**Product brief: tapered roller bearing for wheel hubs**

**Who needs it and why**
- Workshops and builders of work lifts and telehandlers need a single-row tapered roller bearing for wheel hubs, both as a spare and for new machines.
- It carries the wheel's weight plus side thrust one way. A second bearing, facing the other way, takes the reverse thrust and sets the play.

**Fits into (inch series, ABMA 19.2)**
- Shaft seat 34.925 mm, housing seat 65.088 mm.
- Overall width 18.034 mm; inner ring 18.288 mm, outer ring 13.97 mm wide.
- Fillets up to R3.5 at the shaft shoulder and R1.3 at the housing shoulder.
- The housing shoulder is open inside 57 mm diameter. There, 2 mm is free beyond the outer ring's face.

**Loads and duty**
- 10 kN equivalent radial load for 100 million revolutions, with 90% of bearings surviving.
- Shocks of 35 kN radial, or 24 kN thrust, without lasting damage.
- Up to 1,000 rpm, with either ring turning.

**Environment**
- Packed in grease; the hub provides the seals.
- −30 to 120 °C, the upper end from braking.

**Fitting**
- Mechanics fit the inner and outer rings separately, often in the field. No loose pieces may drop out while they do it.

**Business**
- 200,000 a year.
- A low-priced replacement part: cost matters a great deal, but not at the expense of life.
- No mass limit beyond what the standard envelope implies.

**Open**
- Processes and suppliers.

# The design

The standard fixes the outside of this bearing, so my freedom lies in the 15.1 mm of radial room between a 34.925 mm shaft and a 65.088 mm housing. The life target sets the rating: 10 kN for 100 million revolutions needs 10 × 100^0.3 = 39.8 kN of dynamic capacity. The 35 kN shock sets the static rating, and the 24 kN thrust sets the raceway angle.

**Sharing out 15 mm**

For true rolling, the cup raceway, the cone raceway and every roller must taper to one point on the axis. Surface speeds then match along the whole contact line. I put that apex 125 mm above the cone's wide face, which is my datum.

The cup raceway stands at 14° to the axis. A 10° raceway would leave more wall, but 24 kN of thrust would load each of 19 rollers with 24/(19 sin 10°) = 7.3 kN, against 5.2 kN at 14°. A 25° raceway would carry thrust better, but it climbs 6.0 mm across the cup instead of 3.2, and that has to come out of the walls or the rollers. At 14° the cup wall runs from 5.7 mm at the wide end to 2.5 mm at the thin end.

The cone raceway is at 10.7°, so the rollers have a half-angle of 1.65° and lean 12.35°. They are 13 mm long and 6.77 mm in mean diameter, on a 50.3 mm pitch circle. At mid-length the room divides into 4.4 mm of cone, 6.6 mm of roller and 4.1 mm of cup.

Sixteen 8 mm rollers would raise the dynamic rating by only about 7% and take another 1.2 mm out of the walls. Twenty of the present rollers would leave cage bars only about 1.2 mm wide, no wider than their sheet is thick. Nineteen leave about 1.6 mm.

With 11.5 mm of effective contact, the standard formula gives 1.1 × 87.1 × (11.5 cos 14°)^(7/9) × 19^(3/4) × 6.77^(29/27) ≈ 44 kN dynamic. The static formula gives 44 × (1 − 0.131) × 19 × 11.5 × 6.77 × cos 14° ≈ 54.9 kN, which I round down to 54.

Straight rollers would press hardest at the ends of their contact lines. I therefore crown the rollers to R2000 and both raceways to R4000, which eases each end by 5.75²/4000 + 5.75²/8000 = 0.012 mm.

**The rib that takes the push**

Because the raceways are 3.3° apart, they squeeze each roller toward its large end with sin 3.3°, or 6%, of its load. Under the 35 kN shock the worst roller carries 5 × 35/(19 cos 14°) = 9.5 kN, so it pushes with 0.55 kN. A large rib on the cone takes this push.

This is the one loaded place where surfaces slide, at about 0.6 m/s at 1,000 rpm, so it needs an oil film. I grind the roller's large end to a sphere of R100 and lean the thrust face to 11.1°. They touch at a radius of 24.4 mm, near the middle of a face that runs from 23.9 to 24.95 mm. A relief groove at the rib's root lets the grinding wheel run out, and its lip lies just past the end of the roller's flank.

**Keeping the rollers on the cone**

I could leave the cage out and fit 23 rollers, for 15% more rating. Neighbouring rollers would then rub with their surfaces moving in opposite directions, and they would fall out as soon as the cup came off. The brief rules out loose pieces, so there is a cage. Moulded polyamide is the cheap alternative, but 120 °C leaves it little margin against ageing. I choose 1.2 mm DC01 drawing steel.

The cage wall lies outside the rollers' axes, so its pockets can close over them. Over most of the length the pockets are narrower than the rollers, by about 0.4 mm at the small end. Seats at 20° on the bars' inner edges guide each roller with 0.15 mm of clearance. The cage touches neither ring: it clears the cup raceway by 1.0 mm and the cone's small rib by about 1.6 mm, and grease enters through that second gap.

The small rib, 43.2 mm in diameter, stops the set from sliding off. With the rollers seated, the circle inside their small ends is 41.5 mm. If they move out until the seats stop them, 0.15/sin 20° = 0.44 mm each, it is still only about 42.4 mm.

The same rib would also keep the cone from going in. So the cage is made with its bars leaning out 3° more than in use, which opens the circle to about 43.8 mm. Once the cone is in, a die closes the cage. That squeezes the small ring by under 4%, which soft drawing steel can take.

**Hard skins on soft blanks**

The rings and rollers are 16MnCr5, carburized to 60 HRC. Through-hardened steel would save the long furnace time, but I want a tough core under shock loads and soft wire for heading the rollers. The highest shear lies only about 0.13 mm deep at the 35 kN shock, well within a 1.1 mm case.

At this volume both rings are forged, turned in two chuckings, carburized and ground, and their raceways and the thrust face honed. The cone's thrust face and its undercut are formed with a shaped wheel while the steel is still soft, because standard turning inserts don't fit into the 1 mm wide undercut.

The 3.8 million rollers a year are cold-headed from wire, tumbled, carburized in bulk, then ground and honed on the body and large end. Heading wants round corners and no undercuts. The small ends stay as headed.

The cage is blanked, drawn, coined on its seats, pierced and tumbled. Overlapping round punches leave scallops of up to 0.45 mm on the pocket sides, beyond the seats and clear of the rollers. Nothing is bought in finished.

**Assembly**

1. Lay the open cage down and put a roller into each pocket from inside, all from one diameter group.
2. Push in the cone, small rib first.
3. Close the cage.
4. Set the cup on, spin the bearing under light thrust, gauge the width, then oil and pack.

**Check against the brief**

- **Seats and widths:** met at nominal size, with 34.925 and 65.088 mm seats, 18.034 mm overall, and rings 18.288 and 13.97 mm wide. Every bearing's ground diameters and overall width still have to be gauged.
- **Fillets:** met. The cone's 4 × 5 mm throat clears R3.5, and the cup's rounded corner, 1.3 × 2.2 mm, just clears R1.3. The drawing must therefore hold its 1.3 mm as a minimum.
- **2 mm free beyond the cup:** met. The cage stands 1.2 mm proud and is about 51 mm across there, inside the shoulder's 57 mm opening.
- **Life:** met by calculation, (44/10)^(10/3) ≈ 140 million revolutions.
- **35 kN radial shock:** met by calculation, with a factor of 54/35 = 1.5.
- **24 kN thrust:** met by calculation. Line pressure on the cone is about 2,360 MPa. The crown raises the middle to an estimated 2,900 at most, against a static limit of 4,000. With no housing round it, the cup would see 24,000/(2π tan 14° × 56 mm²) ≈ 270 MPa of hoop stress, against about 600 MPa of yield in its core.
- **1,000 rpm in grease:** to be tested with either ring turning, above all the sliding at the thrust rib.
- **−30 to 120 °C:** to be tested for the rings' dimensional stability. The steel cage isn't a concern.
- **No loose pieces:** met. The rib stays about 0.8 mm larger in diameter than the circle inside the rollers.
- **Cost:** not costed. A unit cost at 200,000 a year has to be worked out before release. Form-grinding the cone's thrust face is a costly step, which a special turning tool might save.

Two more points stay open. The case is deep for such thin sections: the cup's thin edge keeps only some tenths of a millimetre of core, and the cone's 1.9 mm retaining rib is hard right through. That rib carries only handling loads, but a dropped cone could chip it. The case must become shallower, for which the 0.13 mm shear depth leaves room. Shielding the rib during carburizing would help only the rib. Hardness and case depth have to be proved on cut samples.

design.py (build123d, millimetres) builds the pieces and their assembly, and ends with product, the parts list, where each made piece names the folder of its shop programs. Its other words: bodies: what moves as one, the first standing still; joints: a tree, each at 0 in the pose drawn; lifts_off: kept on by its weight, or free to be pulled out; couples: gears, screws, belts and cables; order: each copy with the way it comes from, and how far; show: about six seconds of the product at work; set: formed after fitting; planet: wheels on a carrier; part_of: the larger machine; carries: the load of its use; yearly: how many are made in a year; spec: the ratings, loads, sizes and flows of such a product; turn: leaves its place by turning; aside: pushed off its place meanwhile.

FILE: design.py
from math import cos, radians, sin, tan

from build123d import *


# Shaft seat, housing seat and widths of the inch series, ABMA 19.2
BORE, OUTSIDE, WIDTH = 34.925, 65.088, 18.034
CUP_W = 13.97
CONE_W = 18.288

# Both raceways and all rollers taper to one apex on the axis, so the rollers roll without scrubbing
APEX = 125  # above the cone's wide face
CUP_ANGLE, CONE_ANGLE = 14, 10.7
LARGE_END = 124  # from the apex to the thrust rib
ROLLER_ANGLE = (CUP_ANGLE + CONE_ANGLE) / 2
ROLLER_TAPER = (CUP_ANGLE - CONE_ANGLE) / 2
ROLLER_CROWN, RACE_CROWN = 2000, 4000  # radii that ease the ends of each contact line by 0.012 in all

# Roller
ROLLERS, SMALL_CORNER = 19, 0.7
ROLLER_L, LARGE_CORNER, END_SPHERE = 13, 0.8, 100
RECESS_D, RECESS_FLOOR_D, RECESS_DEPTH = 3, 2, 0.3  # in the large end
SMALL_END, MIDDLE, PITCH = LARGE_END - ROLLER_L, LARGE_END - ROLLER_L / 2, 360 / ROLLERS

# Cup
CUP_Z = WIDTH - CUP_W
CORNER_W, CORNER_L, CORNER_R = 1.3, 2.2, 3  # the rounded corner that leads into the housing
MOUTH_D, MOUTH_L = 55.2, 0.7
CUP_EDGE = 0.4  # chamfers at the narrow face

# Cone
SMALL_RIB_D, SMALL_RIB_CORNER, BORE_CHAMFER = 43.2, 0.6, 0.7
RIB_STOP = SMALL_END - 0.3  # the small rib stands clear of the rollers
LARGE_RIB_D, RIB_EDGE = 50.5, 0.3
RIB_ANGLE = 11.1  # the rollers' spherical ends touch the thrust face near its middle
RELIEF_R, RELIEF_DEPTH = 0.5, 0.35  # grinding reliefs in the roots of both ribs, under the rollers' corners
UNDERCUT_D, UNDERCUT_Z = 45.8, 2.95  # inner wall and floor of the thrust rib's relief
THROAT_W, THROAT_L = 4, 5  # clears a shaft fillet of R3.5

# Cage
SHEET, CAGE_BEND, CAGE_TOP = 1.2, 1.2, 19.2
FLANGE = 1.3  # how far the small ring turns inward from the wall
CAGE_OFFSET = 1  # the wall lies outside the rollers' axes
BAR_EDGE = 0.75  # and the bars' inner edges, as the wall curves, so far outside them
CAGE_FOOT = 2  # height of the large ring's rim
POCKET_PLAY, POCKET_CORNER = 0.15, 0.9
BAR_BEVEL, WING_DEPTH, WING_RUN = 20, 0.8, 5  # the seats coined on the bars' inner edges run out toward the large ring
SPREAD = 3  # until the cage is closed its bars lean out from the large ring by this angle
SWING = 0.9  # how far the rollers then give way to the small rib


def ray(angle, s, h=0):
    """(r, z) at s from the apex along a line at this angle to the axis, and h outside that line."""
    a = radians(angle)
    return s * sin(a) + h * cos(a), APEX - s * cos(a) + h * sin(a)


def at_height(angle, z, h=0):
    """(r, z) where that line passes the height z."""
    return (APEX - z) * tan(radians(angle)) + h / cos(radians(angle)), z


def at_radius(angle, s, r):
    """(r, z) where a face square to that line at s passes the radius r."""
    return r, APEX - s / cos(radians(angle)) + r * tan(radians(angle))


def drop(s, crown):
    """How far a face with this crown radius falls away from its true cone at s from the apex."""
    return (s - MIDDLE) ** 2 / (2 * crown)


def cone_race(s, stock=0):
    return ray(CONE_ANGLE, s, stock - drop(s, RACE_CROWN))


def cup_race(z, stock=0):
    """(r, z) on the cup's raceway, z above its narrow face."""
    s = (APEX - CUP_Z - z) / cos(radians(CUP_ANGLE))
    return at_height(CUP_ANGLE, CUP_Z + z, drop(s, RACE_CROWN) - stock)[0], z


def roller_radius(z):
    """The radius of the roller's true cone, z from its large end."""
    return (LARGE_END - z) * tan(radians(ROLLER_TAPER))


def roller_side(z, stock=0):
    return roller_radius(z) - drop(LARGE_END - z, ROLLER_CROWN) + stock, z


def near(sketch, point):
    return sketch.vertices().sort_by_distance(point)[0]


RELIEF = ray(CONE_ANGLE, RIB_STOP + RELIEF_R, RELIEF_R - RELIEF_DEPTH)
UNDERCUT = UNDERCUT_D / 2 + RELIEF_R, UNDERCUT_Z + RELIEF_R
RIB_TIP = at_radius(RIB_ANGLE, LARGE_END, LARGE_RIB_D / 2 - RIB_EDGE)
CAGE_R = at_height(ROLLER_ANGLE, CAGE_FOOT, CAGE_OFFSET)[0]  # inside the large ring's rim
POCKET_LOW, POCKET_HIGH = -POCKET_PLAY, ROLLER_L + POCKET_PLAY  # along the roller, from its large end


def seat(k):
    """The place of roller k: its large end on the thrust rib, its axis toward the apex."""
    r, z = ray(ROLLER_ANGLE, LARGE_END)
    return Rot(0, 0, k * PITCH - 90) * Pos(r, 0, z) * Rot(0, -ROLLER_ANGLE, 0)


def make_cup():
    r = OUTSIDE / 2
    foot, top = cup_race(CUP_EDGE), cup_race(CUP_W - MOUTH_L)
    with BuildPart() as cup:
        with BuildSketch(Plane.XZ):
            with BuildLine():
                corner = RadiusArc((r - CORNER_W, CUP_W), (r, CUP_W - CORNER_L), CORNER_R)
                Polyline(corner @ 1, (r, CUP_EDGE), (r - CUP_EDGE, 0), (foot[0] + CUP_EDGE, 0), foot)
                ThreePointArc(foot, cup_race(CUP_W / 2), top)  # raceway
                Polyline(top, (MOUTH_D / 2, CUP_W), corner @ 0)
            make_face()
        revolve(axis=Axis.Z)
    return cup.part


def make_cone():
    r, small, large = BORE / 2, SMALL_RIB_D / 2, LARGE_RIB_D / 2
    with BuildPart() as cone:
        with BuildSketch(Plane.XZ) as section:
            with BuildLine():
                race = ThreePointArc(cone_race(LARGE_END), cone_race(MIDDLE), cone_race(RIB_STOP + RELIEF_R))
                Polyline(race @ 1, ray(CONE_ANGLE, RIB_STOP, RELIEF_R - RELIEF_DEPTH),
                         at_radius(CONE_ANGLE, RIB_STOP, small), (small, CONE_W),  # retaining rib
                         (r + BORE_CHAMFER, CONE_W), (r, CONE_W - BORE_CHAMFER), (r, THROAT_L),  # bore
                         (r + THROAT_W, 0), (large - RIB_EDGE, 0), (large, RIB_EDGE),  # wide face
                         (large, RIB_TIP[1] - RIB_EDGE), RIB_TIP, race @ 0)  # thrust rib
            make_face()
            fillet(near(section, (small, CONE_W)), SMALL_RIB_CORNER)
            with Locations(RELIEF):
                Circle(RELIEF_R, mode=Mode.SUBTRACT)
            SlotCenterPoint((UNDERCUT[0], CUP_Z), UNDERCUT, 2 * RELIEF_R, mode=Mode.SUBTRACT)  # sunk along the axis
        revolve(axis=Axis.Z)
    return cone.part


def make_roller():
    large, small = roller_side(0), roller_side(ROLLER_L)
    with BuildPart() as roller:
        with BuildSketch(Plane.XZ) as section:
            with BuildLine():
                ThreePointArc(large, roller_side(ROLLER_L / 2), small)
                Polyline(small, (0, ROLLER_L), (0, 0), large)
            make_face()
            with Locations((0, END_SPHERE)):
                Circle(END_SPHERE, mode=Mode.INTERSECT)
            fillet(near(section, large), LARGE_CORNER)
            fillet(near(section, small), SMALL_CORNER)
        revolve(axis=Axis.Z)
        Cone(RECESS_D / 2, RECESS_FLOOR_D / 2, RECESS_DEPTH, align=(Align.CENTER, Align.CENTER, Align.MIN), mode=Mode.SUBTRACT)
    return roller.part


def cage_wall(h, z, spread=0):
    """(r, z) on the cage's wall, h outside its inner face. A spread wall leans out from the large ring."""
    a = radians(ROLLER_ANGLE - spread)
    return CAGE_R + h / cos(a) - (z - CAGE_FOOT) * tan(a), z


def flank(x, z):
    """Half the width between a pocket's seats, at x outside the roller's axis and z from its large end."""
    return (roller_radius(z) + POCKET_PLAY) / cos(radians(BAR_BEVEL)) - x * tan(radians(BAR_BEVEL))


# (y, z) along a pocket's punched side, which lies beyond the seat and clear of the roller
LAND = [(flank(BAR_EDGE + depth, z), z) for depth, z in ((0, POCKET_LOW), (WING_DEPTH, WING_RUN), (WING_DEPTH, POCKET_HIGH))]


def pocket():
    """The window round one roller. Its bevelled seats close toward the outside and keep the roller in."""
    deep = BAR_EDGE + SHEET
    with BuildPart() as window:
        for z in (POCKET_LOW, POCKET_HIGH):
            with BuildSketch(Plane.XY.offset(z)):
                Polygon((0, -flank(0, z)), (deep, -flank(deep, z)), (deep, flank(deep, z)), (0, flank(0, z)), align=None)
        loft(ruled=True)
        fillet(window.edges().filter_by(lambda edge: abs(edge.tangent_at().X) > 0.5), POCKET_CORNER)
        with BuildSketch(Plane.YZ) as outline:
            Polygon(*LAND, *[(-y, z) for y, z in reversed(LAND)], align=None)  # without the punches' scallops, 0.45 at most
            fillet(outline.vertices(), POCKET_CORNER)
        extrude(amount=deep + SHEET)
    return window.part


def dish(spread=0):
    """The cage without its pockets, closed or spread. The wall keeps its length."""
    top = CAGE_FOOT + (CAGE_TOP - CAGE_FOOT) * cos(radians(ROLLER_ANGLE - spread)) / cos(radians(ROLLER_ANGLE))
    inner, outer = cage_wall(0, top - SHEET, spread), cage_wall(SHEET, top, spread)
    with BuildPart() as drawn:
        with BuildSketch(Plane.XZ) as section:
            Polygon(cage_wall(0, CAGE_FOOT), cage_wall(SHEET, CAGE_FOOT, spread), outer,
                    (inner[0] - FLANGE, top), (inner[0] - FLANGE, top - SHEET), inner, align=None)
            fillet(near(section, inner), CAGE_BEND)
            fillet(near(section, outer), CAGE_BEND + SHEET)
        revolve(axis=Axis.Z)
    return drawn.part


def make_cage():
    basket, window = dish(), pocket()
    with BuildPart() as cage:
        add(basket)
        with Locations(*[seat(k) for k in range(ROLLERS)]):
            add(window, mode=Mode.SUBTRACT)
    return cage.part


if __name__ == "__main__":
    roller = make_roller()
    assembly = Compound(children=[
        Location() * make_cone(),  # Cone-1
        Location() * make_cage(),  # Cage-1
        *[seat(k) * roller for k in range(ROLLERS)],  # Roller
        Pos(0, 0, CUP_Z) * make_cup(),  # Cup-1
    ])

# Pure rolling: turns of the cage for one of the cup, and turns of a roller in its pocket for one of the cage
ORBIT = sin(radians(CUP_ANGLE)) / (sin(radians(CUP_ANGLE)) + sin(radians(CONE_ANGLE)))
SPIN = sin(radians(CONE_ANGLE)) / sin(radians(ROLLER_TAPER))
STEEL = "case-hardening steel 16MnCr5"
BRIGHT = "polished steel"  # ground and oiled; raceways, thrust face and rollers are honed
seats = {f"Roller-{k + 1}": Plane(seat(k)) for k in range(ROLLERS)}

product = {
    "name": "Tapered roller bearing",
    "yearly": 200000,
    "part_of": "wheel hub",  # with a second bearing that takes the reverse thrust and sets the play
    "pieces": {
        "Cone": {"folder": "cone", "material": STEEL, "finish": BRIGHT},
        "Cup": {"folder": "cup", "material": STEEL, "finish": BRIGHT},
        "Roller": {"folder": "roller", "material": STEEL, "finish": BRIGHT},
        "Cage": {"folder": "cage", "material": "steel DC01", "finish": "matt grey steel", "set": True},
    },
    "bodies": {"cone": ["Cone-1"], "cup": ["Cup-1"], "cage": ["Cage-1"], **{name.lower(): [name] for name in seats}},
    "joints": [
        {"name": "turn", "type": "hinge", "on": "cone", "moves": "cup", "at": [0, 0, CUP_Z], "axis": [0, 0, 1], "lifts_off": True},
        # The cage rides on the rollers and touches neither ring
        {"name": "orbit", "type": "hinge", "on": "cone", "moves": "cage", "at": [0, 0, CUP_Z], "axis": [0, 0, 1]},
        *[{"name": f"spin {name}", "type": "hinge", "on": "cage", "moves": name.lower(), "at": at.origin, "axis": at.z_dir}
          for name, at in seats.items()],
    ],
    "couples": [
        {"follows": "orbit", "drive": "turn", "ratio": ORBIT, "friction": True, "planet": True, "between": ["Roller-1", "Cup-1"]},
        *[{"follows": f"spin {name}", "drive": "orbit", "ratio": SPIN, "friction": True, "planet": True, "between": [name, "Cone-1"]}
          for name in seats],
    ],
    "order": [  # the cage is closed once the cone is in
        {"put": ["Cage-1"]},
        *[{"put": [name], "path": [-2.5 * at.x_dir, [0, 0, -18]]} for name, at in seats.items()],
        # The spread cage lets the rollers move out over the small rib
        {"put": ["Cone-1"], "from": [0, 0, -1], "travel": 40, "aside": {name: SWING * at.x_dir for name, at in seats.items()}},
        {"put": ["Cup-1"], "from": [0, 0, 1], "travel": 20},
    ],
    "show": [{"move": {"turn": 360}, "seconds": 6, "steady": True}],
    # Rated thrust, from the housing's shoulder; the radial ratings, 44 kN dynamic and 54 kN static, need shaft and housing
    "carries": [{"on": ["Cup-1"], "newtons": 27000}],
    "spec": {"size": [OUTSIDE, OUTSIDE, CAGE_TOP], "grams": 250},  # the cage stands proud of the rings' width
}
